**Background**

Our gesture laboratory records how people move the right hand while they work with objects. Cameras lose the fingers behind whatever the hand holds. We need a wireless sensor glove that reads the hand itself and sends the readings to a computer. It only measures and does not drive the hand. Students will wear it, look into it and repair it.

**Goals**

- Read the curl of all five digits from open hand to fist, one value a digit, and the tilt of the hand on three axes.
- Leave the hand free: at most 0.1 N·m of added resistance at any finger joint.
- Leave the wrist free: 65° each way in flexion, 20° toward the thumb and 30° away.
- Reach a receiver 15 m away in the same room.
- Run 5 hours on one of the 9 V blocks we stock (IEC 6LR61, 48.5 × 26.5 × 17.5 mm), at about 0.7 W.
- Let the wearer change the block without tools and without taking anything off.
- Show boards and wiring without being opened.

**Constraints**

- Wearer: adult right hand, glove size 8. Joint ranges: fingers 90°, 100° and 70° from the knuckle out, thumb 55° and 80°.
- Mass: 400 g in all, of which at most 100 g on the hand.
- Any rigid housing that the wearer carries: within 180 × 120 × 80 mm, with everything rigid that stands out of it.
- Someone may lean on that housing with 50 N.
- A 30 N snag on anything that spans the wrist must not reach a soldered joint.
- Whatever holds that housing on the wearer must come off for washing without opening it.
- Dry indoor use.
- Volume: 25 a year.
- Cost: at most 250 euros of parts for each glove, and at most 500 euros of tooling in all.

**Design reasoning**

## What the hand asks for

Nothing is driven, so there is no motor, reducer or bearing to size. The wearer's joints are the axes. The loads are a 50 N lean on the housing, a 30 N snag across the wrist and the pull of the sensors on the fingers. The hardest motion is a fist, which lengthens the back of each finger.

| Way to read the curl | For | Against |
|---|---|---|
| Rigid links with an angle sensor at each joint | true joint angles | 14 joints to align, bulk on the fingers |
| Inertial sensor on each finger section | no links | 14 sensors and their wiring for five wanted values |
| **One resistive bend strip a digit** | five thin parts, one value each | gives a sum of joint angles |

The strips win. One three-axis accelerometer on the back of the hand gives tilt. The glove is a bought sports glove, because sewing our own at 25 a year costs more than it gains.

## A film that cannot stretch, on a finger that does

Each strip is 112 × 6.35 mm. With the wearer's own joint axes up to 13.5 mm (knuckle) and 12 mm (middle joint) under the film, a fist draws it back 13.5 × 1.57 + 12 × 1.75 = 42 mm. One end must slide.

If the tail slid, terminals and leads would travel at least 42 mm at every fist. So the tail is fast behind the knuckles, on a 0.5 mm PET stiffener that is glued down and stitched (the thumb's strip is glued just behind its rear loop instead), and the tip slides through two thread loops, 7 × 2.8 mm inside.

A 0.8 mm elastic cord runs from the film's tip through a steel ring on the fingertip and back under the film. It keeps the film drawn forward, never pushed. A finger's cord is cut to 90 mm; it is about 106 mm long on the open hand and 216 mm in a fist, 140 % stretch on average. Friction makes the front stretch much further, so the cord is a 300 % type. I estimate its pull at 0.15 to 3 N. Film and cord together then load a knuckle with about 6 N × 13.5 mm = 0.08 N·m, before the film's stiffness and its friction over the bent joints are added.

## Keeping weight off the hand

With 100 g allowed on the hand, a 45 g battery and the main electronics do not belong there. They go into a box on the forearm.

The strips have ten leads and the accelerometer five. A junction board on the back of the hand shares the supply among them and reduces these to ten ways: five bends, three accelerations, supply and ground. One flat ribbon crosses the wrist in an arch. Fifteen separate leads would be harder to hold against a snag.

In the box a clear bar squeezes the ribbon 0.6 mm into a 3 mm rubber strip. At about 35 N on two faces and an assumed friction of 0.54 it slips at 2 × 35 × 0.54 = 38 N. The bar has its own two screws, so it holds with the lid off. On the hand the ribbon is sewn through board and glove, and its feet lie in hot-melt glue.

## The battery sets the box

The box is 160 × 100 × 60 mm. The main board, 119 × 60 mm, lies low. The radio sits above its elbow end, with the aerial about 70 mm along the box from the battery's steel case. A bought radio module saves developing a transmitter.

A block laid flat under the board would lift the whole stack by about 15 mm and take the height over pads and screw heads from 68 to 83 mm, past the 80 mm limit. So the block stands on edge beside the board.

Changing it under the lid would mean four screws. Instead it lies in a drawer, flush in the thumb-side wall, where the free left hand reaches it. A fingertip pulls a groove under the drawer. Two sprung barbs hold it, with about 12 N to open and 6 N to shut. The leads have slack for its 30 mm of travel.

## Holding on to the arm

A strap threaded through slots in the floor can run through and leaves openings in the box. Each of the two straps therefore lies flat under the floor on two M3 screws with large washers, in inserts in blind bosses. It comes off from outside. Strap, washer and head stand 1.5 + 0.8 + 1.65 = 3.95 mm down, so 6 mm foam pads keep them off the arm.

## Made 25 times a year

A mould at, say, 5,000 euros would add 200 euros to each of the first year's boxes and break the tooling limit. Printing and laser cutting need no tools.

| Pieces | Material | Process | What it asks of the shape |
|---|---|---|---|
| Box | ABS | filament printing | floor on the bed, 45° brackets; supports only at the drawer's window |
| Battery drawer | ABS | filament printing | spring arms bend along the layers |
| Lid, clamp bar | acrylic | laser-cut | flat, one 3 mm sheet |
| Strip stiffeners | PET | laser-cut | flat, notched for a stitch |
| Ribbon clamp | rubber | laser-cut | plain strip |
| Pads, battery cushion | foam | laser-cut | flat |
| Straps | hook and loop fabric | laser-cut | sealed edges |
| Four boards | FR4 | etched, soldered | 1.6 mm thick |
| Glove, strips, radio, plugs, screws | various | bought | none |

The clear lid shows the boards. A 50 N push at its middle bends it about 0.17 × 50 × 91² / (3000 × 3³) = 0.9 mm, and the radio lies 1.6 mm below.

## Order of assembly and service

1. Solder ribbon and leads into the hand boards on the bench, run on the glue, stick on the pads.
2. Sew cord stitches and rings to the glove, fit stiffeners and strips, tie cords and loops.
3. Sew on the hand boards and solder the leads to the strips.
4. Fit inserts, switch and rubber to the box, then main board, radio carrier, radio and plugs.
5. Push in the loaded drawer; fit pads and straps.
6. Plug in the ribbon, screw down its bar, then the lid.

For repair, lid, bar and one plug separate glove from box. The lid's screws run in metal inserts because they are undone often; the board screws cut their own threads.

## Verdict on each target

Three things hold up the release of the model below: the buyer's answer on the end joints, a wearing test of whether the straps keep the box back from the cuff, and the other tests, the costing and the weak spots that are left open below.

| Target | Verdict |
|---|---|
| Curl of five digits | Missed from about two fifths of a fist on, the rest to be tested. In a fist the film's tip slides back past the end joint, on a finger (42 mm against 22 to 25) and on the thumb too (35 mm against 28), and that joint then goes unread; the film's first 6 mm sense nothing, so on the little finger this begins at (22 − 6) / 42 = 0.38 of a fist. Question to the buyer: may the value there rest on the other joints alone, and stall or dip where the end joint drops out? If not, each end joint needs a short sensor of its own: from end joint to knuckle the middle finger's back grows from 76 to 76 + 42 = 118 mm in a fist, too long for a 112 mm strip however it is laid. To be worked out for these sensors: a place beside the sliding film, leads over the joints behind it, and a way for five more values, since the ribbon's ten ways and the main board's eight buffers are all taken. The model below does not yet have these end-joint sensors |
| Tilt on three axes | To be tested: all three accelerations are wired and give the tilt of a still hand, though not its turn about the vertical; quick movement disturbs them |
| 0.1 N·m at a joint | To be tested: 0.08 N·m before friction and stiffness, which may take it past the limit; then a softer cord is needed |
| Wrist range | Missed with the box pushed up to the cuff: about 50° back, 36° with full side bend. Set 19 mm further up, with the whole cuff showing, it should clear; to be tested. The wearer's instructions ask for that place, set with the wrist straight, and the straps must keep the box from creeping down the tapering forearm, which is to be tested too |
| 15 m radio | To be tested, with the body in the way |
| 5 hours | To be tested: 5 × 75 mA = 375 mAh of 550 rated, but at a lighter load. What a block gives at 75 mA down to about 6 V, where the 5 V regulator and its diode give out, must be read from its maker's curves |
| 0.7 W | To be tested: 9 V × 75 mA = 0.68 W; 90 mA would make 0.81 W |
| Tool-free battery change, nothing taken off | To be tested: the drawer opens from outside with the lid on, but its 12 N pull is an estimate |
| Visible boards | Met through the clear lid, but for 22 × 27 mm of the main board that lies under the radio's board, and what the radio covers of that board |
| Size 8 right hand | Met: glove bought in that size |
| 400 g; 100 g on the hand | To be tested: estimated 350 g and 70 g |
| 180 × 120 × 80 mm | Met: 160 × 107 × 68 mm over switch lever, pads and screw heads |
| 50 N lean | To be tested: the lid holds, with 0.9 mm sag against 1.6 mm and, under a 10 mm fingertip, about 11 MPa against acrylic's 70 MPa, but the foam pads must also keep the strap screws off the arm: at 50 N / 3360 mm² = 15 kPa they may give 2 mm at most, or firmer foam is needed. Over the ribbon bar the screw heads lie 1.2 mm under the lid, clear of its sag; at 0.4 mm they would take the push |
| 30 N snag | To be tested: 38 N estimated in the box; the sewn end is unproven |
| Washable fastening | Met: four screws from outside |
| Dry indoor use | Met: no seals, and the ribbon's slot is open |
| Cost | Not shown. Bought glove, printing, laser cutting and no moulds serve it, but the parts must be priced against 250 euros, and any board films and crimping tool against 500 euros |

Weak spots still open:

- The index strip's tip leaves its front loop near a full fist. Its knot and round corners must lead it back; if they don't, the loop must move from 34 to over 42 mm behind the tip.
- The cord's life needs a cycling test.
- The ribbon's arch stands about 16 mm above the box's rim and can catch. A lower arch or a cloth sleeve has to be worked out; the model has neither yet.

design.py (build123d, millimetres) builds the pieces and their assembly, and ends with product, the parts list, where each made piece names the folder of its shop programs. Its other words: bodies: what moves as one, the first standing still; joins: how the copies of a body hold; joints: a tree, each at 0 in the pose drawn; stops: copies that meet at the end of a range; followers: pushed along until they touch; cables: drawn only; order: each copy with the way it comes from, and how far; show: about six seconds of the product at work; stands: false if it is held, hung or bolted down; mounted: what a wall, door or bench holds; slings: cloth or cord fast to two bodies; in_place: wound, tied or threaded where it sits; limbs: a latch, tab or flap that bends as part of its piece; yearly: how many are made in a year; spec: the ratings, loads, sizes and flows of such a product; drives: what moves each axis. Part 1 of 3:

FILE: design.py
"""Wireless sensor glove: five bend strips and an accelerometer on a bought sports glove, read by a controller and radio in a forearm box."""

import functools
import math
from bisect import bisect
from collections import namedtuple
from itertools import accumulate

from build123d import *


LOW = (Align.MIN, Align.MIN, Align.MIN)
STANDING = (Align.CENTER, Align.CENTER, Align.MIN)
HANGING = (Align.CENTER, Align.CENTER, Align.MAX)
FRONT_FOOT = (Align.CENTER, Align.MIN, Align.MIN)
FAR = 200  # beyond every seam

# ---- Forearm box. Its frame: origin under the wrist end, +x to the elbow, +y to the little finger's side, +z out of the lid.
BOX_L, BOX_W, BOX_H = 160, 100, 60  # at the rim
BOX_WALL, BOX_DRAFT, BOX_CORNER = 2.5, 2, 4
LID_T, LID_GAP, LID_CORNER, LID_HOLE = 3, 0.5, 1.5, 3.8
LEDGE_W, LEDGE_T = 2, 1.2  # carries the lid all round
LID_L, LID_W, LID_Z = BOX_L - 2 * (BOX_WALL + LID_GAP), BOX_W - 2 * (BOX_WALL + LID_GAP), BOX_H - LID_T
POST_IN, POST_CORNER = 7.5, 2.4
POSTS = [(x, side * (BOX_W / 2 - POST_IN)) for x in (POST_IN, BOX_L - POST_IN) for side in (-1, 1)]
INSERT_D, INSERT_L, INSERT_HOLE = 4, 4, 6.4  # M3 heat-set insert
LEAD_IN = 0.4  # at every hole for an insert or a screw
RIBBON_WAYS, RIBBON_PITCH, RIBBON_T, RIBBON_SPREAD = 10, 1.27, 0.9, 2  # 28 AWG flat cable, fanned out at its ends; drawn as ten round wires
RIBBON_SKEW = 0.5  # it crosses the wall at this slope
# Under the lid's edge a clear bar, screwed down on two posts, presses the ribbon into a rubber strip: 35 N on it, and it slips at 38 N
CLAMP_AT, CLAMP_L, CLAMP_W, CLAMP_T, CLAMP_SQUEEZE = (8, -2), 18, 4, 3, 0.6
BAR_L, BAR_W, BAR_UNDER_LID, BAR_SCREW_PITCH, BAR_HOLE, BAR_POST_D, BAR_PILOT_L = 33, 10, 3, 25, 2.6, 6, 8  # its screws' heads stay clear of the lid when someone leans on it
BAR_Z = LID_Z - BAR_UNDER_LID - LID_T
BAR_SCREWS = [(CLAMP_AT[0], CLAMP_AT[1] + side * BAR_SCREW_PITCH / 2) for side in (-1, 1)]
CLAMP_Z = BAR_Z - RIBBON_T + CLAMP_SQUEEZE - CLAMP_T
NOTCH_Y, NOTCH_W, NOTCH_H = 1, 19, 7.4  # the ribbon's way under the lid
PCB_T = 1.6
MAIN_AT, MAIN_L, MAIN_W = (73.5, 6.5, 12), 119, 60
MAIN_SCREWS = [(18, -19.5), (18, 32.5), (129, -13), (129, 32.5)]
BOSS_D, BOSS_PILOT, MAIN_HOLE = 7, 2.5, 3.5
PROP_AT, PROP_D = (76, 3.5), 5  # under the controller's socket
CARRIER_AT, CARRIER_L, CARRIER_W = (129.5, -7, 45.4), 37, 27
CARRIER_CORNER_HOLES, CARRIER_CORNER_D = (31, 22), 3.2
CARRIER_SCREWS, CARRIER_HOLE = [(10, -5), (10, 5)], 2.6  # under the radio
PILLAR_L, PILLAR_W, SMALL_PILOT, PILLAR_PILOT_L = 10, 17, 1.9, 9.4
BATTERY_AT, BATTERY_PLAY = (23.5, -34.3, 6.8), 0.3  # its foot, its middle across the box, and its lower side
# The block lies in a drawer, flush in the thumb-side wall: it is changed without a tool, with the lid on and the box on the arm
DRAWER_WALL, DRAWER_PLAY, DRAWER_TRAVEL, DRAWER_BED = 1.6, 0.3, 30, 0.3
DRAWER_HEADROOM = 0.9  # under the window's lintel and the lugs, whose undersides are printed on supports
DRAWER_KERB_H, DRAWER_BACK_H, DRAWER_LEAD_IN = 14, 20, 0.8  # the block's ends stand 16 above the kerbs, for finger and thumb
PULL_L, PULL_W, PULL_DEEP, PUSH_D = 24, 5, 2.8, 12  # under it: a groove to pull it by, and a hole through which a finger lifts the block
# A spring arm at each end clicks into a cheek of the box. Its barb rides 0.8, at 0.6 % strain: some 6 N push the drawer in and 12 N, 20 times its weight, pull it out
DETENT_GAP, DETENT_END_GAP, BARB_H, BARB_IN, BARB_OUT, DETENT_SWING, CHEEK_T = 1.6, 0.8, 1.1, 25, 45, 4.5, 3
STOP_PITCH, STOP_W, STOP_T, STOP_H, TOE = 34, 6, 6, 8.5, 3  # it shuts against two stops, which hold its toe down
LUG_PITCH, LUG_W, LUG_L, LUG_T = 30, 5, 9, 3  # two lugs on the wall keep the block down in it
# Soft foam behind its front presses the block to its back, and takes up the 2 by which a block may be thinner than the largest
CUSHION_L, CUSHION_W, CUSHION_T, CUSHION_SQUEEZE, CUSHION_SEAT, CUSHION_Z = 36, 16, 6, 2, 1, 19
SWITCH_X, SWITCH_SEAT, SWITCH_FOOT, SWITCH_PLAY = 129, 48, 44.8, 0.3  # its middle along the box, its lower side, and its foot across the box
COLLAR_T, COLLAR_WINDOW, COLLAR_GABLE = 1.8, 2.8, 2.2  # the pocket round its foot, a window for each pin, and the slopes of its roof

# ---- Straps and pads
# Each strap lies flat under the closed floor on two screws, so that it can't run through and comes off from outside for washing
STRAP_W, STRAP_T, STRAP_SEAT, STRAP_SCREW_Y, STRAP_HOLE, STRAP_BOSS_D, STRAP_BOSS_H = 16, 1.5, 20, 15, 3.4, 8, 8
WASHER_D, WASHER_HOLE, WASHER_T = 9, 3.2, 0.8  # ISO 7093 M3
BUTTON_L, BUTTON_D, BUTTON_H, BUTTON_RIM, BUTTON_FLAT, BUTTON_KEY = 6, 5.7, 1.65, 0.25, 2.4, 2  # ISO 7380 M3x6
STRAP_KNEE, STRAP_SPLAY, STRAP_LAP, STRAP_GAP = 3, 60, 6, 0.1
Strap = namedtuple("Strap", "x radius splay lap tail")  # radius and splay size the loop; its hooks hold for lap degrees more, then the tail stands off
STRAPS = {"Wrist": Strap(50, 26, 12.5, 15, [23, (20, -40), 24, (22, 100), 18]), "Elbow": Strap(92, 28, 15.5, 21, [64])}
STRAP_SCREWS = [(strap.x, side * STRAP_SCREW_Y) for strap in STRAPS.values() for side in (-1, 1)]
# Foam before, between and behind the straps keeps the screws' heads off the arm
PAD_L, PAD_W, PAD_T, PAD_CORNER, PAD_GAP = 36, 36, 6, 6, 1
PAD_XS = [STRAPS[name].x + side * (STRAP_W / 2 + PAD_GAP + PAD_L / 2) for name, side in (("Wrist", -1), ("Elbow", 1))]
MIDDLE_PAD_X, MIDDLE_PAD_L = (STRAPS["Wrist"].x + STRAPS["Elbow"].x) / 2, STRAPS["Elbow"].x - STRAPS["Wrist"].x - STRAP_W - 2 * PAD_GAP

# ---- Glove, bought ready sewn. The hand's frame: origin on the back between the knuckles, +x to the fingertips, +y to the thumb, +z out of the back.
HAND_AT, HAND_TURN, HAND_DROOP = (-95, 1, -18.5), 167, 6
WRIST_AT, WRIST_OFFSET = (-82, -13, -21), 8  # the axis of flexion, and how far behind it the wrist bends sideways
WRIST_FLEXION, WRIST_SIDE_BEND = (-65, 65), (-20, 30)  # from the straight wrist; positive toward the palm and the little finger
# The wearer sets the box along the arm, and its straps keep it there. Pushed up to the cuff, as here, it meets the hand at 50 degrees back, and at 36 with full side bend.
# For the whole range the cuff's hem is the mark: with the wrist straight, all of the cuff shows ahead of the box's rim. That is 19 further up,
# where the box clears boards, leads and ribbon over both ranges together, and the ribbon has 7 to spare at full flexion.
CLOTH = 0.8  # knit and leather
ARCH_R, ARCH_Y = 160, -4  # the back of the hand is arched across, about this line
SHOULDER_Y, SHOULDER_R = -38, 14  # where the arch turns down the little finger's side
HAND_DEPTH = 24  # at the knuckles
HAND_SEAM = -12  # the blue back meets the palm
WRIST_SEAM, CUFF_SEAM, HEM_SEAM, CUFF_END = -76, -90, -108, -113  # one elastic cuff, drawn in three lengths so that each bends on one axis
VENT_X, VENT_Z = -64, (-17, -14)  # the slit on the little finger's side, which the tab draws shut
THUMB_SEAMS = (43, 68, 84)  # y at which its root, middle and tip begin: one cover, drawn in lengths that end at its joints
THUMB_PANEL = [(-22, 44), (-24, 40), (-39, 38), (-56, 34), (-70, 29), (-68, 44)]  # black fabric over the thumb's base
THUMB_GUSSET, THUMB_UPPER = [(-28, 44), (-42, 51), (-25.5, 52)], -22  # a knit gusset in the thumb's crotch, and the height above which it and the seams lie
THUMB_STITCHING = [[(-33, 45), (-42, 49.5), (-55, 52)], [(-23.5, 53), (-17.5, 66)]]  # topstitching across its root, and along its side
PATCH_X, PATCH_Y, PATCH_Z = (-30, -6), -40, (-22, -8)  # a second layer of leather round the edge of the hand
SIDE_SEAM = 4  # a finger's back meets its side walls this far under its crown
TIP_APEX, TIP_OVER = 7, 0.5  # a fingertip's apex: under its crown, and past its strip
RUN_ON = 6  # a form runs on past an open end
STITCH_ROWS, STITCH_PITCH, STITCH_L, STITCH_W, STITCH_DEEP, STITCH_COUNT = (1.2, 3), 2.4, 1.6, 0.5, 0.3, 15  # the covers' topstitching

# Rows: x, y0, y1, z0, z1, corner radius at y0 and at y1, share of the arch
HAND_ROWS = [(CUFF_END, -55, 10, -45, -4, 18, 18, 0.4), (-100, -51, 16, -44, -2, 14, 16, 0.7), (-88, -49, 22, -42, 0, 11, 12, 1),
             (-72, -49, 31, -41, 0, 11, 10, 1), (-50, -49, 37, -37, 0, 11, 9, 1), (-30, -49, 39, -32, 0, 11, 9, 1),
             (-12, -49, 40, -27, 0, 11, 10, 1), (0, -49, 40, -HAND_DEPTH, 0, 11, 11, 1)]

# A digit: the tip and the angle of its strip; back from that tip its end joint and its next joint;
# x, y and slant of the seam at which its leather cover begins; back from the tip its two thread loops.
Digit = namedtuple("Digit", "tip fan end middle cover loops rows")
FINGERS = {
    "Little": Digit((76, -54, -1.5), -9.5, 22, 43, (46, -49, -28), (45, 68),
                    [(0, -49, -27.9, -HAND_DEPTH, 0, 11, 2, 1), (10, -51.5, -28.6, -24, -2.2, 11, 5, 0), (24, -55.5, -34.5, -22.5, -2.3, 11, 10, 0),
                     (38, -59, -37, -21.5, -2.3, 11, 11, 0), (52, -61.5, -40, -21, -2.3, 11, 11, 0), (62, -62.5, -42.5, -20, -2.3, 11, 11, 0)]),
    "Ring": Digit((94, -19.5, 0.8), -2, 24, 52, (56, -19, -22), (56, 84),
                  [(0, -27.7, -5.4, -HAND_DEPTH, 0, 2, 2, 1), (12, -27.2, -5.9, -23.5, 0, 4, 4, 0), (26, -28.5, -7, -22, 0, 11, 11, 0),
                   (47, -31, -8, -21.5, 0, 12, 12, 0), (64, -31, -8, -20.5, 0, 12, 12, 0), (80, -29, -8, -19, 0, 11, 11, 0)]),
    "Middle": Digit((101, 12.5, 0.8), 3.5, 25, 54, (60, 11, 26), (50, 84),
                    [(0, -5.2, 18.4, -HAND_DEPTH, 0, 2, 2, 1), (12, -4.7, 18.1, -23.5, 0, 4, 4, 0), (30, -4, 17.5, -22, 0, 11, 11, 0),
                     (47, -2.5, 19, -21.5, 0, 12, 12, 0), (66, -1.5, 21, -21, 0, 12, 12, 0), (87, 1.5, 22.5, -19.5, 0, 11, 11, 0)]),
    "Index": Digit((88, 45, -2.5), 6, 24, 48, (7, 29, 58), (34, 72),
                   [(0, 18.6, 40, -HAND_DEPTH, 0, 2, 11, 1), (12, 19.3, 43.5, -25.5, -3.2, 5, 9, 0), (22, 21.5, 46, -25, -3.3, 10, 9, 0),
                    (36, 27, 48.5, -24, -3.3, 11, 11, 0), (54, 31, 51.5, -23, -3.3, 11, 11, 0), (74, 32.5, 53, -21.5, -3.3, 11, 11, 0)]),
}
BLUE_FINGERS = ["Little", "Ring", "Middle"]  # knit to beyond the middle joint
# The webs, from the little finger on: how far each reaches ahead of the knuckles, its y, and the height of its edge
WEBS = [(13, -27.8, -3.4), (17, -5.3, -2.6), (17, 18.5, -5)]
WEB_REACH, WEB_SINK, WEB_LOW, WEB_R = 4, 0.55, -20, (3, 6)  # into each finger; under the back at the knuckles; its lower edge; the radii of both edges
THUMB = Digit((-5.5, 96.5, -31.5), 39.5, 28, 60, None, (46, 84),  # its rows are in its strip's frame
              [(-110, -5, 5, -26, -13, 9, 9, 0), (-98, -9, 9, -32, -4.5, 12, 12, 0), (-86, -12, 12, -36, -0.8, 15, 15, 0),
               (-74, -13, 13, -37, -0.8, 16, 16, 0), (-60, -13.5, 13.5, -35, -0.8, 16, 16, 0), (-47, -13, 13, -31, -0.8, 15, 15, 0),
               (-38, -12.5, 12.5, -26.5, -0.8, 14, 14, 0), (-25, -12, 12, -22, -0.8, 13, 13, 0), (-13, -11, 11, -18, -0.8, 12, 12, 0)])
THUMB_DROOP, THUMB_ROLL = 10, -70
THUMB_BLEND = 3  # where it grows out of the hand
DIGITS = {**FINGERS, "Thumb": THUMB}
AXIS_UNDER = 3

PANEL_EDGE_Y, PANEL_WRAP = 34, 50  # the knuckle panel runs from here over the arch, and so many degrees round the shoulder
LOOP_PATCH_X, LOOP_PATCH_Y = (-86, -63), -31  # beside it lies the loop tape that the tab's hooks close on
PANEL_OUTLINE = [(LOOP_PATCH_X[1], -52), (-33, -52), (-33, -39), (-22.5, -33), (-18, -26), (-10, -13.5), (-2.5, -7.5), (-3.5, -2), (-2, 8), (-4, 19.5),
                 (-9, 28), (-20, 32.5), (-30, 32), (-36, 27.5), (-39, 32.5), (-46, 32), (-57, 29), (-70, 24), (-81, 18), (-81, 9), (WRIST_SEAM, 2), (WRIST_SEAM, LOOP_PATCH_Y),
                 (LOOP_PATCH_X[1], LOOP_PATCH_Y)]
CELL_PITCH, CELL_GAP, CELL_T, CELLS_TO = 2.4, 0.5, 0.2, -40  # its honeycomb grain, drawn ahead of the boards only
PANEL_STITCH_IN, BINDING_STITCH_IN = 1.2, 2.6  # topstitching, from the edge of the knuckle panel and of the tab
TAB_T, TAB_SIDE_L, TAB_RISE, TAB_RISE_L, TAB_KNEE, TAB_LIE, TAB_TOP_L = 1, 6, 30, 12, 12, 3, 16
TAB_ROOT_R, TAB_ROOT_WRAP = 15, 45  # below the vent it curves in to the palm, to which it is sewn
TAB_REAR, TAB_FRONT, TAB_CORNER = -87, -62, 4
TAB_PLAN = [(TAB_FRONT, -41), (-59.5, -28), (-52.5, -11), (-66, -14.5), (-79, -21), (TAB_REAR, -28)]  # its end, on top of the wrist: x, y
TAB_SIDE = [(TAB_REAR, -32.5), (-36, -32.5), (TAB_FRONT, -20.5)]  # its root, on the side of the wrist: x, z
BINDING_W, BINDING_T = 3.5, 1
BINDING_ENDS_X, BINDING_ENDS_GAP = -70, 1  # its two ends meet at the tab's root

# ---- Bend strip, 4.5 inch. Its frame: origin under its tip, the film runs along -x.
FILM_L, FILM_W, FILM_T = 112, 6.35, 0.2
# One film, drawn in lengths so that each bends at one joint
FILM_CUTS = {name: (0, 26, 58, 91, FILM_L) if name == "Little" else (0, 31, 63, FILM_L) for name in DIGITS}
SEGMENTS, SEGMENT_FIRST, SEGMENT_PITCH = 22, 8, 4.35
SEGMENT_L, SEGMENT_W, SEGMENT_Y, SEGMENT_T = 3.8, 3.5, -0.7, 0.1  # 012
RETURN_W, RETURN_Y = 0.9, 2
TERMINAL_PITCH, TERMINAL_W, TERMINAL_T, TERMINAL_PIN, TERMINAL_PIN_W = 2.54, 1.7, 0.35, 6, 0.7
TERMINAL_LAP = FILM_L - SEGMENT_FIRST - (SEGMENTS - 0.5) * SEGMENT_PITCH
TERMINAL_NOSE, RIVET_D, RIVET_H = 1.5, 1.4, 0.35
# Each strip is fast behind the knuckles, so its terminals and leads never move and the knuckle bends its track. A clear stiffener lies under terminals and pins;
# it is glued to the glove, and one stitch in its notches holds it down together with the leads' insulation
BACKER_L, BACKER_T, BACKER_LIP, BACKER_CORNER, BACKER_NOTCH = 15.5, 0.5, 6.5, 0.5, 1
BACKER_X = BACKER_L / 2 - BACKER_LIP - FILM_L
HEEL_L, LAP_AT, TAIL_STITCH_AT = 1, 114, 116.5  # back from the tip, where the leads' insulation begins on the pins and where it is sewn down
INDEX_STITCH_DROPS = (1, 3.3)  # there the hand falls away under the strip, on each side by so much
# Hot-melt glue fills that gap. The thumb's tail stands free, so its strip is glued behind its rear loop. From and to, back from the tip, and the glue's top
STRIP_GLUE, STRIP_GLUE_W, STRIP_GLUE_DEEP = {"Index": (104, 115, -BACKER_T), "Thumb": (85, 91, 0)}, 5, 8
# The tip slides. A fist draws it 42 back over the knuckle and the middle joint (the thumb's 35), and only smooth film passes the loops, which are tied over a rod.
# The tip's tie is a long-stretch elastic cord, yarn-wrapped as for shirring, not braided. It runs through a ring on the fingertip and back under the film to a stitch ahead of the stiffener. Cut to 90 (the thumb's, which ends in its glue, to 76),
# it is 106 long on the open hand and 216 in a fist, and pulls the tip with 0.15 to 3 N. So the film is drawn forward, never pushed, and lies taut on the joints
THREAD_D, KNOT_D, KNOT_TAIL, LOOP_W, LOOP_H = 0.8, 1.8, 3.5, 7, 2
TIP_TIE_AT, TIP_HOLE, TIP_CORNER, TIP_KNOT_D = 2.5, 1.5, 2, 1.6  # a hole in the blank film; knot and round corners lead the index's tip back into its front loop
EYE_AT, EYE_D, EYE_WIRE, ELASTIC_END = (-1, 0, -2.8), 3.8, 0.6, 102
ELASTIC_DROPS = {"Little": 1.7, "Ring": 1, "Middle": 1, "Index": 2.7}  # so far under the film a finger's cord is knotted to its stitch in the glove's back
CORD_IN_EYE = (EYE_AT[0] - THREAD_D, 0, EYE_AT[2] + EYE_D / 2 - EYE_WIRE - THREAD_D / 2)
LEAD_TIE_AT = (-79, 14, -0.1, -52)  # holds the thumb's leads down: x, y, z and turn in the hand's frame

# ---- Boards on the hand: x, y and turn in the hand's frame
JUNCTION_AT, JUNCTION_L, JUNCTION_W, JUNCTION_CORNER = (-47, -14, 21), 34, 33, 1
ACCEL_AT, ACCEL_SIDE = (-48.5, 21.5, 15), 17.8
FOAM_T, FOAM_SQUEEZE = 2, 0.3  # pads under them cover the solder joints, which are clipped to 0.5; the stitches draw them onto the arch
# Each board is sewn on through a hole and over its edge, through pad and glove: x, y of the hole and the way to the edge
SEW_D, SEW_HOLE, SEW_IN = 0.5, 1.5, 2.5
JUNCTION_STITCHES = [(SEW_IN - JUNCTION_L / 2, 0, 180), (8, SEW_IN - JUNCTION_W / 2, -90), (-5, JUNCTION_W / 2 - SEW_IN, 90)]
ACCEL_STITCHES = [(ACCEL_SIDE / 2 - SEW_IN, ACCEL_SIDE / 2 - SEW_IN, 0), (SEW_IN - ACCEL_SIDE / 2, 1, 180)]
LASHING_X, LASHING_SPAN = 4.5, 15  # the ribbon leaves flat along the board, and is sewn down through board and glove before it curls up
RELIEF_W, RELIEF_H = 3.6, 2  # hot-melt glue round the ribbon's feet, and round those of the fingers' leads
DAB_AT, DAB_D, DAB_H = (-61.3, 14), 6, 2.4  # hot-melt glue beside the accelerometer
CAPACITOR_AT, CAPACITOR_D, CAPACITOR_L, LEAD_D = (21, 20, 3), 3.2, 7, 0.5  # in the junction board's frame

# ---- Solder pads and sockets for wires, each in its board's frame (the main board's: in the box's)
WAYS = ["LITTLE", "RING", "MIDDLE", "INDEX", "THUMB", "AX", "AY", "AZ", "+3V3", "GND"]
WIRE_D, WIRE_HOLE, WIRE_PITCH, HEADER_PITCH = 1.2, 0.8, 2.3, 2.54
JUNCTION_RIBBON = [(-1, -8 + k * RIBBON_SPREAD) for k in range(RIBBON_WAYS)]
JUNCTION_STRIPS = {**{name: [(14, -14 + 5.5 * k + j * WIRE_PITCH) for j in (0, 1)] for k, name in enumerate(FINGERS)},
                   "Thumb": [(6 - j * WIRE_PITCH, 14) for j in (0, 1)]}
JUNCTION_ACCEL = [(15 - k * WIRE_PITCH, 10.5) for k in range(5)]  # supply, ground, X, Y, Z
JUNCTION_CAPACITOR = [(12.5 + j * WIRE_PITCH, 14) for j in (0, 1)]
JUNCTION_TEST = [(-6, -8 + k * RIBBON_SPREAD) for k in range(RIBBON_WAYS)]  # empty, for a probe
ACCEL_HEADER = [((2.5 - k) * HEADER_PITCH, -7) for k in range(6)]  # supply, ground, X, Y, Z, self test
# Blue wire links, from a buffer's track to the far end of its resistor
LINK_ARCH = 6
MAIN_LINKS = {"MIDDLE": [(64.5, 14.8), (64.5, 35)], "THUMB": [(69.3, 14.8), (69.3, 35)], "AY": [(83.7, 14.8), (83.7, 35)], "AZ": [(95, 14.8), (97, 34)]}
CARRIER_HEADER = [(-16.5, (2.5 - k) * HEADER_PITCH) for k in range(6)]

# ---- Every lead to the main board ends in a keyed plug: JST PH, 2 mm pitch, top entry
Port = namedtuple("Port", "at turn nets")  # the middle of its pins, and its nets from pin 1 on
PORTS = {"Ribbon": Port((24, -5), -90, WAYS), "Carrier": Port((118.5, 18), 0, ["GND", "+5V", "RXD", "TXD"]), "Supply": Port((128.8, 14), 90, ["GND", "VBAT"])}
PH_PITCH, PH_END, PH_W, PH_KEY_SIDE, PH_H, PH_MATED = 2, 1.95, 4.5, 1.7, 6, 8
PH_WALL, PH_FLOOR, PH_PLAY, PH_KEY_IN, PH_PIN, PH_PIN_L, PH_TAIL, PH_HOLE = 0.5, 1.2, 0.05, 0.5, 0.5, 3.6, 3.4, 0.75

# ---- XBee module on two 1x10 sockets: 2 mm pitch, rows 22 apart
RADIO_L, RADIO_W, RADIO_T, RADIO_NOSE, RADIO_SHIFT = 27.6, 24.4, 1, 6.5, 2.8
RADIO_PINS, RADIO_PITCH, RADIO_ROWS, RADIO_PIN, RADIO_BAR, RADIO_PIN_L = 10, 2, 22, 0.5, 1.8, 3.5
SOCKET_W, SOCKET_H, SOCKET_SLOT, SOCKET_PINCH, SOCKET_DEEP, SOCKET_TAIL = 2, 4.3, 0.75, 0.04, 4, 2.8

# ---- 9 V block, IEC 6LR61, with its snap; slide switch
BATTERY_W, BATTERY_D, BATTERY_H, BATTERY_CASE, BATTERY_CORNER = 26.5, 17.5, 48.5, 46.2, 2.2
SNAP_PITCH, SNAP_STUD, SNAP_SOCKET, SNAP_L, SNAP_W, SNAP_TOP = 12.7, 5.8, 8.6, 26, 13, 51.7
SNAP_CUP, SNAP_GRIP, SNAP_PINCH = 7.6, 1.8, 0.04  # the snap's cup and stud
STEM_D, STEM_L = 3, 1.5  # the terminals' stems, crimped into the case's top
SWITCH_L, SWITCH_W, SWITCH_H, SWITCH_TRAVEL, SWITCH_PIN_PITCH, SWITCH_PIN_L = 12.7, 6.9, 8, 4, 4.7, 3.2
LEVER_L, LEVER_W, LEVER_H = 4, 3, 4

# ---- As worn: the lid and the back of the hand face -y, the thumb hangs down.
WORN_HEIGHT = 107
ARM = Pos(0, 0, WORN_HEIGHT) * Rot(90, 0, 0)
HAND = ARM * Pos(HAND_AT) * Rot(0, 0, HAND_TURN) * Rot(0, HAND_DROOP, 0)
THUMB_PLACE = Pos(THUMB.tip) * Rot(0, 0, THUMB.fan) * Rot(0, THUMB_DROOP, 0) * Rot(THUMB_ROLL, 0, 0)
STRIP = {**{name: HAND * Pos(digit.tip) * Rot(0, 0, digit.fan) for name, digit in FINGERS.items()}, "Thumb": HAND * THUMB_PLACE}


def sag(y):
    return (y - ARCH_Y) ** 2 / (2 * ARCH_R)


def wall_in(z):
    """How far within the rim's outline the box's wall has its inner face at this height."""
    return BOX_WALL + (BOX_H - z) * math.tan(math.radians(BOX_DRAFT))


def on_arch(x, y, lift):
    """A place so far above the arch of the hand, and square to it."""
    return Pos(x, y, -sag(y)) * Rot(-math.degrees(math.asin((y - ARCH_Y) / ARCH_R)), 0, 0) * Pos(0, 0, lift)


def on_back(x, y, turn):
    """The top of a foam pad that lies on the knuckle panel."""
    return HAND * on_arch(x, y, CLOTH + FOAM_T - FOAM_SQUEEZE) * Rot(0, 0, turn)


def pin_row(ways):
    return [((k - (ways - 1) / 2) * PH_PITCH, 0) for k in range(ways)]


def port_pins(name):
    """The places of a socket's pins in the box's frame, from pin 1 on."""
    port = PORTS[name]
    return [tuple(Vector(port.at) + Vector(pin).rotate(Axis.Z, port.turn))[:2] for pin in pin_row(len(port.nets))]


JUNCTION, ACCEL = on_back(*JUNCTION_AT), on_back(*ACCEL_AT)
CARRIER = ARM * Pos(CARRIER_AT)
RADIO = CARRIER * Pos(0, 0, PCB_T + SOCKET_H + RADIO_BAR)
BATTERY = ARM * Pos(BATTERY_AT) * Pos(0, 0, BATTERY_W / 2) * Rot(0, 90, 0) * Rot(0, 0, 180)
SWITCH = ARM * Pos(SWITCH_X, SWITCH_FOOT, SWITCH_SEAT + SWITCH_W / 2) * Rot(-90, 0, 180)
DRAWER_AT = (BATTERY_AT[0] + SNAP_TOP / 2, BATTERY_AT[1], BOX_WALL + DRAWER_BED)  # the drawer's origin: under the middle of the block with its snap
DRAWER = ARM * Pos(DRAWER_AT)
DRAWER_FLOOR, POCKET_L = BATTERY_AT[2] - DRAWER_AT[2], SNAP_TOP + 2 * BATTERY_PLAY
DRAWER_L, DRAWER_H = POCKET_L + 4 * DRAWER_WALL + 2 * DETENT_GAP, DRAWER_FLOOR + BATTERY_W
CUSHION_AT = ((BATTERY_CASE - SNAP_TOP) / 2, CUSHION_SQUEEZE - CUSHION_T - BATTERY_D / 2, CUSHION_Z)
POCKET_FRONT, POCKET_BACK = CUSHION_AT[1] + CUSHION_SEAT, BATTERY_D / 2
DRAWER_BACK, DETENT_END = POCKET_BACK + DRAWER_WALL, POCKET_FRONT + DETENT_END_GAP
UNDER_FLOOR = [ARM * Pos(place) * Rot(180, 0, 0) for place in STRAP_SCREWS]
MAIN_TOP = MAIN_AT[2] + PCB_T
PORT = {name: ARM * Pos(*port.at, MAIN_TOP) * Rot(0, 0, port.turn) for name, port in PORTS.items()}


# ---- The glove's shape

def section(x, y0, y1, z0, z1, r0, r1, arch, count=48):
    """A rounded outline across X; the deeper it is the rounder underneath, and it follows the arch of the hand."""
    half, high, fine = (y1 - y0) / 2, z1 - z0, []
    for quarter, (y, side, up, r) in enumerate(((y1, 1, -1, r1), (y1, 1, 1, r1), (y0, -1, 1, r0), (y0, -1, -1, r0))):
        r *= 1 if up > 0 else max(high / HAND_DEPTH, 1)
        a, b = min(r, 0.999 * half), min(r, high * (0.599 if up > 0 else 0.399))
        for k in range(19):
            turn = math.radians(90 * (quarter - 1) + 5 * k)
            fine.append(Vector(x, y - side * a + a * math.cos(turn), (z1 if up > 0 else z0) - up * b + b * math.sin(turn)))
    fine = [keel := Vector(x, y0 + half, z0), *fine, keel]
    run = [0, *accumulate((q - p).length for p, q in zip(fine, fine[1:]))]
    spots = [(bisect(run, s := run[-1] * k / count) - 1, s) for k in range(count)]
    points = [fine[i] + (fine[i + 1] - fine[i]) * ((s - run[i]) / (run[i + 1] - run[i])) for i, s in spots]
    points = [p - Vector(0, 0, arch * sag(p.Y) * (1 + p.Z / (2 * HAND_DEPTH))) for p in points]
    return Wire(Edge.make_spline(points, periodic=True, parameters=list(range(count + 1))))


def even(rows, count):
    """Rows at even steps, on curves that pass through the given ones and never overshoot them."""
    steps = [math.hypot(b[0] - a[0], 1.5 * max(abs(v - u) for u, v in zip(a[1:5], b[1:5]))) for a, b in zip(rows, rows[1:])]
    rates = [[(v - u) / h for u, v in zip(a, b)] for a, b, h in zip(rows, rows[1:], steps)]
    slopes = [rates[0], *([2 * p * q / (p + q) if p * q > 0 else 0 for p, q in zip(a, b)] for a, b in zip(rates, rates[1:])), rates[-1]]
    out = []
    for i in range(count):
        s, k = i * sum(steps) / (count - 1), 0
        while k < len(steps) - 1 and s > steps[k]:
            s, k = s - steps[k], k + 1
        t, h = s / steps[k], steps[k]
        out.append([(1 + 2 * t) * (1 - t) ** 2 * a + t * (1 - t) ** 2 * h * p + t * t * (3 - 2 * t) * b + t * t * (t - 1) * h * q
                    for a, b, p, q in zip(rows[k], rows[k + 1], slopes[k], slopes[k + 1])])
    return out


def body(rows, wall=0, tip=None, count=26):
    """A smooth solid through the rows, less a wall; a dome closes it at x = tip."""
    inner = []
    for k, (x, y0, y1, z0, z1, r0, r1, arch) in enumerate(rows):
        a, b = rows[max(k - 1, 0)], rows[min(k + 1, len(rows) - 1)]
        inset = [wall * math.hypot(1, (b[i] - a[i]) / (b[0] - a[0])) for i in range(1, 5)]
        inner.append((x, y0 + inset[0], y1 - inset[1], z0 + inset[2], z1 - inset[3], r0 - wall, r1 - wall, arch))
    if tip is not None:
        x, y0, y1, z0, z1, r0, r1, arch = inner[-1]
        y, apex = (y0 + y1) / 2, rows[-1][4] - TIP_APEX
        for turn in (20, 40, 55, 68, 78, 85):
            f, along = math.cos(math.radians(turn)), math.sin(math.radians(turn))
            nail = f ** (0.2 + turn / 150)  # the crown stays high, as over a nail
            inner.append((x + (tip - wall - x) * along, y + (y0 - y) * f, y + (y1 - y) * f, apex + (z0 - apex) * f, apex + (z1 - apex) * nail, r0, r1, arch))
    return Solid.make_loft([section(*row) for row in even(inner, count)])


def run_on(row, by):
    return (row[0] + by, *row[1:])


def finger(name, wall=0):
    digit = FINGERS[name]
    return body([run_on(digit.rows[0], -RUN_ON), *digit.rows], wall, digit.tip[0] + TIP_OVER)


def hand(wall=0):
    return body([run_on(HAND_ROWS[0], -RUN_ON), *HAND_ROWS, run_on(HAND_ROWS[-1], RUN_ON)], wall, count=16)


def half_web(x, y, z, side, wall):
    """The half of a web that lies toward side; with a wall, the room in it, which is open to the next finger and to the hand."""
    high, low, rear = -sag(y) - WEB_SINK - wall, -HAND_DEPTH + WEB_SINK + wall, -RUN_ON / 2
    with BuildPart() as web:
        with BuildSketch(Plane.XZ.offset(side * wall - y)) as edge:
            Polygon((rear, high), (rear, low), (0, low), (x - wall, WEB_LOW + wall), (x - wall, z - wall), (0, high), align=None)
            for corner, radius in zip(edge.vertices().group_by(Axis.X)[-1].sort_by(Axis.Y, reverse=True), WEB_R):
                fillet(edge.vertices().sort_by_distance(corner)[0], radius - wall)
        extrude(amount=-side * (WEB_REACH + wall))
    return web.part


@functools.cache
def form(name, wall=0):
    """The outer shape of a finger with its webs, or of "Hand" with wrist and thumb; with the cloth's thickness as wall, the room inside."""
    with BuildPart() as shape:
        if name in FINGERS:
            add(finger(name, wall))
            k = list(FINGERS).index(name)
            for web, side in ((k - 1, 1), (k, -1)):
                if 0 <= web < len(WEBS):
                    add(half_web(*WEBS[web], side, wall))
        else:
            add(hand(wall))
            add(THUMB_PLACE * body([run_on(THUMB.rows[0], wall), *THUMB.rows[1:]], wall, TIP_OVER))
            fillet(shape.edges(Select.NEW).sort_by(SortBy.LENGTH)[-1], THUMB_BLEND + wall)
    return shape.part


@functools.cache
def skin(name):
    with BuildPart() as shell:
        add(form(name))
        add(form(name, CLOTH), mode=Mode.SUBTRACT)
        if name == "Hand":
            add(between(x=(-FAR, VENT_X), y=(-FAR, SHOULDER_Y), z=VENT_Z), mode=Mode.SUBTRACT)
    return shell.part


def between(x=(-FAR, FAR), y=(-FAR, FAR), z=(-FAR, FAR)):
    return Pos(x[0], y[0], z[0]) * Solid.make_box(x[1] - x[0], y[1] - y[0], z[1] - z[0])


def cloth(name, within=None, without=None, **seams):
    """The cloth between these seams, and within or without a further one."""
    with BuildPart() as panel:
        add(between(**seams))
        if within:
            add(within, mode=Mode.INTERSECT)
        if without:
            add(without, mode=Mode.SUBTRACT)
        add(skin(name), mode=Mode.INTERSECT)
    return panel.part


def seam(name, back):
    """The x that lies so far back from a finger's tip."""
    digit = FINGERS[name]
    return digit.tip[0] - back * math.cos(math.radians(digit.fan))


def above(name, side=1):
    """The heights above a finger's side seam, or below it."""
    level = FINGERS[name].rows[-1][4] - SIDE_SEAM
    return (level, FAR) if side > 0 else (-FAR, level)


def cover_seam(name):
    x, y, slant = FINGERS[name].cover
    return Pos(x, y) * Rot(0, 0, slant)


def covered(name):
    return cover_seam(name) * between(x=(0, FAR))


# The knit back, each leather cover and each underside run unbroken over the joints; they are drawn in lengths that bend at one joint each
def make_finger_back(name):
    return cloth(name, without=covered(name), x=(0, seam(name, FINGERS[name].middle)), z=above(name))


def make_finger_underside(name):
    return cloth(name, x=(0, seam(name, FINGERS[name].middle)), z=above(name, -1))


def make_mid_back(name):
    digit = FINGERS[name]
    return cloth(name, without=covered(name) if name in BLUE_FINGERS else None, x=(seam(name, digit.middle), seam(name, digit.end)), z=above(name))


def make_mid_underside(name):
    return cloth(name, x=(seam(name, FINGERS[name].middle), seam(name, FINGERS[name].end)), z=above(name, -1))


def make_cover(name):
    digit = FINGERS[name]
    with BuildPart() as stitches:
        with BuildSketch():
            with Locations(cover_seam(name)), Locations(*[(row, 0) for row in STITCH_ROWS]), GridLocations(0, STITCH_PITCH, 1, STITCH_COUNT):
                Rectangle(STITCH_W, STITCH_L)
        extrude(amount=above(name)[0] + CLOTH)
        add(finger(name, STITCH_DEEP), mode=Mode.SUBTRACT)
    with BuildPart() as cover:
        add(cloth(name, within=covered(name), x=(0, seam(name, digit.end if name in BLUE_FINGERS else digit.middle)), z=above(name)))
        add(stitches.part, mode=Mode.SUBTRACT)
    return cover.part


def make_tip_back(name):
    return cloth(name, x=(seam(name, FINGERS[name].end), FAR), z=above(name))


def make_tip_underside(name):
    return cloth(name, x=(seam(name, FINGERS[name].end), FAR), z=above(name, -1))


def over_thumb():
    with BuildPart() as room:
        with BuildSketch():
            Polygon(*THUMB_PANEL, align=None)
        extrude(amount=FAR, both=True)
    return room.part


def make_glove_back():
    return cloth("Hand", without=over_thumb(), x=(WRIST_SEAM, 0), y=(-FAR, THUMB_SEAMS[0]), z=(HAND_SEAM, FAR))


def make_thumb_panel():
    return cloth("Hand", within=over_thumb(), y=(-FAR, THUMB_SEAMS[0]), z=(HAND_SEAM, FAR))


def make_side_patch():
    with BuildPart() as patch:
        add(between(PATCH_X, (-FAR, PATCH_Y), PATCH_Z))
        add(hand(-CLOTH), mode=Mode.INTERSECT)
        add(hand(), mode=Mode.SUBTRACT)
    return patch.part


def make_palm():
    return cloth("Hand", x=(WRIST_SEAM, 0), y=(-FAR, THUMB_SEAMS[0]), z=(-FAR, HAND_SEAM))


def make_wrist_band():
    return cloth("Hand", x=(CUFF_SEAM, WRIST_SEAM))


def make_cuff():
    return cloth("Hand", x=(HEM_SEAM, CUFF_SEAM))


def make_cuff_hem():
    return cloth("Hand", x=(CUFF_END, HEM_SEAM))


def stitch_places(line):
    """The place and turn of each stitch along a line in the plan."""
    count = int(line.length / STITCH_PITCH)
    return [(line @ t, math.degrees(math.atan2((line % t).Y, (line % t).X))) for t in ((k + 0.5) / count for k in range(count))]


def stitch_row(places, z=0):
    with BuildSketch(Plane.XY.offset(z)) as row:
        with Locations(*[Pos(p.X, p.Y) * Rot(0, 0, turn) for p, turn in places]):
            Rectangle(STITCH_L, STITCH_W)
    return row.sketch


def over_gusset():
    with BuildPart() as room:
        with BuildSketch(Plane.XY.offset(THUMB_UPPER)):
            Polygon(*THUMB_GUSSET, align=None)
        extrude(amount=FAR)
    return room.part


def make_thumb_gusset():
    return cloth("Hand", within=over_gusset())


def make_thumb_root():
    with BuildPart() as stitches:
        extrude(stitch_row([place for line in THUMB_STITCHING for place in stitch_places(Wire.make_polygon(line, close=False))], THUMB_UPPER), amount=-THUMB_UPPER)
        add(form("Hand", STITCH_DEEP), mode=Mode.SUBTRACT)
    with BuildPart() as root:
        add(cloth("Hand", without=over_gusset(), y=THUMB_SEAMS[0:2]))
        add(stitches.part, mode=Mode.SUBTRACT)
    return root.part


def make_thumb_middle():
    return cloth("Hand", y=THUMB_SEAMS[1:3])


def make_thumb_tip():
    return cloth("Hand", y=(THUMB_SEAMS[2], FAR))


# ---- Cloth of one curve. A band starts at (y, z) with a heading; its steps are flat lengths, or (radius, degrees to the left) of its face.
# Its thickness lies to the left of that face.
Band = namedtuple("Band", "start heading steps thick")


def walk(band, lift=0):
    """Each step of a band as the points (y, z) of its start, middle and end, so far to the left of its face."""
    at, heading, out = complex(*band.start), complex(math.cos(math.radians(band.heading)), math.sin(math.radians(band.heading))), []
    for step in band.steps:
        if isinstance(step, tuple):
            radius, angle = step
            centre, half = at + 1j * heading * math.copysign(radius, angle), 1j ** (angle / 180)
            marks = [(centre + (at - centre) * half ** k, heading * half ** k) for k in range(3)]
        else:
            marks = [(at + heading * step * k / 2, heading) for k in range(3)]
        at, heading = marks[-1]
        out.append([((q := p + 1j * way * lift).real, q.imag) for p, way in marks])
    return out


def band_section(band):
    with BuildSketch() as sketch:
        with BuildLine():
            sides = walk(band), walk(band, band.thick)
            for side in sides:
                for step, (a, b, c) in zip(band.steps, side):
                    ThreePointArc(a, b, c) if isinstance(step, tuple) else Line(a, c)
            Line(sides[0][0][0], sides[1][0][0])
            Line(sides[0][-1][2], sides[1][-1][2])
        make_face()
    return Plane.YZ * sketch.sketch


def strap_band(name):
    """From its inner end under the forearm, up and across under the box's floor, round and over that end, and out as the tail."""
    strap, t, splay = STRAPS[name], STRAP_T, math.radians(STRAP_SPLAY)
    y = STRAP_SEAT + (STRAP_KNEE - strap.radius) * math.sin(splay) + strap.splay * math.cos(splay)
    z = -t - STRAP_KNEE * (1 - math.cos(splay)) - strap.splay * math.sin(splay) - strap.radius * (1 + math.cos(splay))
    longer = (t + STRAP_GAP) / math.sin(splay)  # the second side passes outside the first
    up = [y + STRAP_LAP, (strap.radius, STRAP_SPLAY - 180), strap.splay, (STRAP_KNEE, -STRAP_SPLAY)]
    down = [(STRAP_KNEE, -STRAP_SPLAY), strap.splay + longer, (strap.radius, STRAP_SPLAY - 180)]
    lap = [2 * y + longer * math.cos(splay), (strap.radius + t + STRAP_GAP, -strap.lap)]
    return Band((STRAP_LAP, z), 180, [*up, 2 * STRAP_SEAT, *down, *lap, *strap.tail], t)


def make_strap(name):
    with BuildPart() as strap:
        extrude(band_section(strap_band(name)), amount=STRAP_W / 2, both=True)
        with Locations((0, -STRAP_SCREW_Y), (0, STRAP_SCREW_Y)):
            Hole(STRAP_HOLE / 2, STRAP_T)
    return strap.part


SHOULDER_SLOPE = math.degrees(math.asin((ARCH_Y - SHOULDER_Y) / ARCH_R))
SHOULDER_CENTRE = (SHOULDER_Y + SHOULDER_R * math.sin(math.radians(SHOULDER_SLOPE)), -sag(SHOULDER_Y) - SHOULDER_R * math.cos(math.radians(SHOULDER_SLOPE)))


def panel_band():
    start = math.radians(SHOULDER_SLOPE + PANEL_WRAP)
    edge = (SHOULDER_CENTRE[0] - SHOULDER_R * math.sin(start), SHOULDER_CENTRE[1] + SHOULDER_R * math.cos(start))
    across = SHOULDER_SLOPE + math.degrees(math.asin((PANEL_EDGE_Y - ARCH_Y) / ARCH_R))
    return Band(edge, SHOULDER_SLOPE + PANEL_WRAP, [(SHOULDER_R, -PANEL_WRAP - 0.4), 1, (ARCH_R, 0.4 - across)], CLOTH)


def honeycomb():
    """The middles of the knuckle panel's cells, where they lie whole on the arch and clear of the boards."""
    reach, rows = CELL_PITCH / 2 + CELL_GAP + PANEL_STITCH_IN, CELL_PITCH * math.sin(math.radians(60))
    with BuildSketch() as field:
        Polygon(*PANEL_OUTLINE, align=None)
        for (x, y, turn), size in ((JUNCTION_AT, (JUNCTION_L, JUNCTION_W)), (ACCEL_AT, (ACCEL_SIDE, ACCEL_SIDE))):
            with Locations((x, y)):
                Rectangle(*size, rotation=turn, mode=Mode.SUBTRACT)
    grid = [Vector(-(i + j % 2 / 2) * CELL_PITCH, SHOULDER_Y + reach + j * rows) for i in range(int(-CELLS_TO / CELL_PITCH))
            for j in range(int((PANEL_EDGE_Y - SHOULDER_Y) / rows))]
    return [p for face in field.faces() for p in grid if face.is_inside(p) and min(wire.distance_to(p) for wire in face.wires()) > reach]


@functools.cache
def panel_cloth():
    with BuildPart() as panel:
        extrude(band_section(panel_band()), amount=FAR, both=True)
        with BuildSketch():
            Polygon(*PANEL_OUTLINE, align=None)
        extrude(amount=FAR, both=True, mode=Mode.INTERSECT)
    return panel.part


def make_knuckle_panel():
    with BuildPart() as panel:
        add(panel_cloth())
        with BuildSketch(*[on_arch(p.X, p.Y, CLOTH - CELL_T) for p in honeycomb()]):
            RegularPolygon((CELL_PITCH - CELL_GAP) / 2, 6, major_radius=False, rotation=30)
        extrude(amount=2 * CELL_T)
        edge = Wire.make_polygon(PANEL_OUTLINE).offset_2d(-PANEL_STITCH_IN)
        with BuildSketch(*[on_arch(p.X, p.Y, CLOTH - STITCH_DEEP) * Rot(0, 0, turn) for p, turn in stitch_places(edge) if p.Y > LOOP_PATCH_Y + STITCH_PITCH]):
            Rectangle(STITCH_L, STITCH_W)
        extrude(amount=CLOTH, mode=Mode.SUBTRACT)
    return panel.part


def make_loop_patch():
    with BuildPart() as patch:
        extrude(band_section(panel_band()), amount=FAR, both=True)
        add(between(LOOP_PATCH_X, (-FAR, LOOP_PATCH_Y)), mode=Mode.INTERSECT)
    return patch.part


def tab_band(lift=0, thick=TAB_T):
    radius, root, wrap = SHOULDER_R + CLOTH + lift, TAB_ROOT_R + lift, math.radians(TAB_ROOT_WRAP)
    steps = [(root, -TAB_ROOT_WRAP), TAB_SIDE_L, (radius, TAB_RISE - 90), TAB_RISE_L, (TAB_KNEE + lift, TAB_LIE - TAB_RISE), TAB_TOP_L]
    start = (SHOULDER_CENTRE[0] - radius + root * (1 - math.cos(wrap)), SHOULDER_CENTRE[1] - TAB_SIDE_L - root * math.sin(wrap))
    return Band(start, 90 + TAB_ROOT_WRAP, steps, thick)


def tab_outline(inset=0):
    """What lies within the tab's edge: seen from above down to the shoulder, and from the side below it."""
    with BuildPart() as room:
        for plane, corners, beyond, level in ((Plane.XY, TAB_PLAN, -FAR / 2, Align.MIN), (Plane.XZ, TAB_SIDE, 0, Align.MAX)):
            with BuildPart():
                with BuildSketch(plane) as edge:
                    Polygon((corners[0][0], beyond), *corners, (corners[-1][0], beyond), align=None)
                    fillet(edge.vertices(), TAB_CORNER)
                    if inset:
                        offset(amount=-inset)
                extrude(amount=FAR, both=True)
                with Locations((0, 0, SHOULDER_CENTRE[1])):
                    Box(FAR, FAR, FAR, align=(Align.CENTER, Align.CENTER, level), mode=Mode.INTERSECT)
    return room.part


def make_cuff_tab():
    with BuildPart() as tab:
        extrude(band_section(tab_band()), amount=FAR, both=True)
        add(tab_outline(), mode=Mode.INTERSECT)
    return tab.part


def make_tab_binding():
    edge = tab_outline(BINDING_STITCH_IN).faces().sort_by(Axis.Z)[-1].outer_wire()
    with BuildPart() as stitches:
        extrude(stitch_row([(p, turn) for p, turn in stitch_places(edge) if p.Y > TAB_PLAN[0][1]], SHOULDER_CENTRE[1]), amount=FAR)
        extrude(band_section(tab_band(TAB_T + BINDING_T - STITCH_DEEP, BINDING_T)), amount=FAR, both=True, mode=Mode.INTERSECT)
    with BuildPart() as binding:
        extrude(band_section(tab_band(TAB_T, BINDING_T)), amount=FAR, both=True)
        add(tab_outline(), mode=Mode.INTERSECT)
        add(tab_outline(BINDING_W), mode=Mode.SUBTRACT)
        with Locations((BINDING_ENDS_X, 0, TAB_SIDE[0][1])):
            Box(BINDING_ENDS_GAP, FAR, 3 * BINDING_W, mode=Mode.SUBTRACT)
        add(stitches.part, mode=Mode.SUBTRACT)
    return binding.part

# ---- Flat pieces

def plate(length, width, thick, corner=0, holes=()):
    """A plate about the origin, on z = 0; holes are (diameter, places)."""
    with BuildPart() as flat:
        with BuildSketch():
            RectangleRounded(length, width, corner) if corner else Rectangle(length, width)
            for d, places in holes:
                with Locations(*places):
                    Circle(d / 2, mode=Mode.SUBTRACT)
        extrude(amount=thick)
    return flat.part


LID_HOLES = [(x - BOX_L / 2, y) for x, y in POSTS]
CARRIER_CORNERS = [(i * CARRIER_CORNER_HOLES[0] / 2, j * CARRIER_CORNER_HOLES[1] / 2) for i in (-1, 1) for j in (-1, 1)]
PIN_XS = [(k - (RADIO_PINS - 1) / 2) * RADIO_PITCH for k in range(RADIO_PINS)]
RADIO_PIN_PLACES = [(x, side * RADIO_ROWS / 2) for side in (-1, 1) for x in PIN_XS]
JUNCTION_SEW_HOLES = [*(stitch[:2] for stitch in JUNCTION_STITCHES), *((LASHING_X, side * LASHING_SPAN / 2) for side in (-1, 1))]
ACCEL_SEW_HOLES = [stitch[:2] for stitch in ACCEL_STITCHES]


def on_main(places):
    return [(x - MAIN_AT[0], y - MAIN_AT[1]) for x, y in places]


def make_lid():
    return plate(LID_L, LID_W, LID_T, LID_CORNER, [(LID_HOLE, LID_HOLES)])


def make_forearm_pad():
    return plate(PAD_L, PAD_W, PAD_T, PAD_CORNER)


def make_middle_pad():
    return plate(MIDDLE_PAD_L, PAD_W, PAD_T, PAD_CORNER)


def make_battery_cushion():
    return plate(CUSHION_L, CUSHION_W, CUSHION_T)


def make_ribbon_clamp():
    return plate(CLAMP_W, CLAMP_L, CLAMP_T)


def make_clamp_bar():
    return plate(BAR_W, BAR_L, LID_T, LID_CORNER, [(BAR_HOLE, [(0, side * BAR_SCREW_PITCH / 2) for side in (-1, 1)])])


def make_backer():
    with BuildPart() as backer:
        with BuildSketch():
            RectangleRounded(BACKER_L, FILM_W, BACKER_CORNER)
            with Locations(*[(-BACKER_X - TAIL_STITCH_AT, side * FILM_W / 2) for side in (-1, 1)]):
                Circle(BACKER_NOTCH, mode=Mode.SUBTRACT)
        extrude(amount=BACKER_T)
    return backer.part


def make_junction_pad():
    return plate(JUNCTION_L, JUNCTION_W, FOAM_T, JUNCTION_CORNER, [(SEW_HOLE, JUNCTION_SEW_HOLES)])


def make_accelerometer_pad():
    return plate(ACCEL_SIDE, ACCEL_SIDE, FOAM_T, JUNCTION_CORNER, [(SEW_HOLE, ACCEL_SEW_HOLES)])


def make_main_board():
    return plate(MAIN_L, MAIN_W, PCB_T, holes=[(MAIN_HOLE, on_main(MAIN_SCREWS)), *((PH_HOLE, on_main(port_pins(name))) for name in PORTS)])


def make_radio_carrier():
    return plate(CARRIER_L, CARRIER_W, PCB_T, holes=[(CARRIER_CORNER_D, CARRIER_CORNERS), (CARRIER_HOLE, CARRIER_SCREWS), (WIRE_HOLE, RADIO_PIN_PLACES)])


def make_junction_board():
    return plate(JUNCTION_L, JUNCTION_W, PCB_T, JUNCTION_CORNER, [(WIRE_HOLE, JUNCTION_CAPACITOR), (SEW_HOLE, JUNCTION_SEW_HOLES)])


def make_accelerometer_board():
    return plate(ACCEL_SIDE, ACCEL_SIDE, PCB_T, holes=[(SEW_HOLE, ACCEL_SEW_HOLES)])


# ---- The box

def wall_face(z):
    """The y of the thumb-side wall's outer face at this height, both in the drawer's frame."""
    return wall_in(DRAWER_AT[2] + z) - BOX_WALL - BOX_W / 2 - DRAWER_AT[1]


def barbs(half):
    """The plan of the drawer's two barbs, on faces so far from its middle."""
    crest = DETENT_END + BARB_H / math.tan(math.radians(BARB_OUT))
    with BuildSketch() as plan:
        Polygon((half, DETENT_END), (half + BARB_H, crest), (half, crest + BARB_H / math.tan(math.radians(BARB_IN))), align=None)
        mirror(about=Plane.YZ)
    return plan.sketch


def toe(size):
    """The section of the 45 degree toe along the drawer's back."""
    with BuildSketch() as profile:
        Polygon((DRAWER_BACK, 0), (DRAWER_BACK + size, 0), (DRAWER_BACK, size), align=None)
    return Plane.YZ * profile.sketch


def make_battery_drawer():
    with BuildPart() as drawer:
        # tray, with a spring arm beside each kerb that grows from its back
        with BuildSketch() as plan:
            with Locations((0, POCKET_FRONT)):
                Rectangle(DRAWER_L, DRAWER_BACK - POCKET_FRONT, align=(Align.CENTER, Align.MIN))
            chamfer(plan.vertices().group_by(Axis.Y)[-1], DRAWER_LEAD_IN)
            for side in (-1, 1):
                with Locations((side * (DRAWER_L / 2 - DRAWER_WALL - DETENT_GAP / 2), POCKET_FRONT)):
                    SlotOverall(2 * (POCKET_BACK - POCKET_FRONT), DETENT_GAP, rotation=90, mode=Mode.SUBTRACT)
                with Locations((side * (DRAWER_L - DRAWER_WALL) / 2, POCKET_FRONT)):
                    Rectangle(DRAWER_WALL, 2 * DETENT_END_GAP, mode=Mode.SUBTRACT)
            add(barbs(DRAWER_L / 2))
        extrude(amount=DRAWER_KERB_H)
        with Locations((0, POCKET_FRONT, DRAWER_FLOOR)):
            Box(POCKET_L, POCKET_BACK - POCKET_FRONT, DRAWER_KERB_H, align=FRONT_FOOT, mode=Mode.SUBTRACT)

        # back and toe; the front leans with the box's wall
        with Locations((0, POCKET_BACK, 0)):
            Box(POCKET_L, DRAWER_WALL, DRAWER_BACK_H, align=FRONT_FOOT)
        chamfer(drawer.faces().sort_by(Axis.Z)[-1].edges().sort_by(Axis.Y)[0], DRAWER_LEAD_IN)
        extrude(toe(TOE), amount=(STOP_PITCH + STOP_W) / 2, both=True)
        with BuildSketch(Plane.YZ):
            Polygon((wall_face(0), 0), (POCKET_FRONT, 0), (POCKET_FRONT, DRAWER_H), (wall_face(DRAWER_H), DRAWER_H), align=None)
        extrude(amount=DRAWER_L / 2, both=True)

        # the cushion's seat, the groove to pull by, and the finger's hole
        with Locations((*CUSHION_AT[:2], CUSHION_Z - CUSHION_W / 2)):
            Box(CUSHION_L + 2 * DRAWER_PLAY, CUSHION_SEAT, DRAWER_H, align=FRONT_FOOT, mode=Mode.SUBTRACT)
        with Locations((0, POCKET_FRONT + PULL_W / 2, 0)):
            Box(PULL_L, PULL_W, PULL_DEEP, align=STANDING, mode=Mode.SUBTRACT)
        with Locations((0, POCKET_BACK - DRAWER_WALL - PUSH_D / 2, 0)):
            Cylinder(PUSH_D / 2, DRAWER_FLOOR, align=STANDING, mode=Mode.SUBTRACT)
    return drawer.part
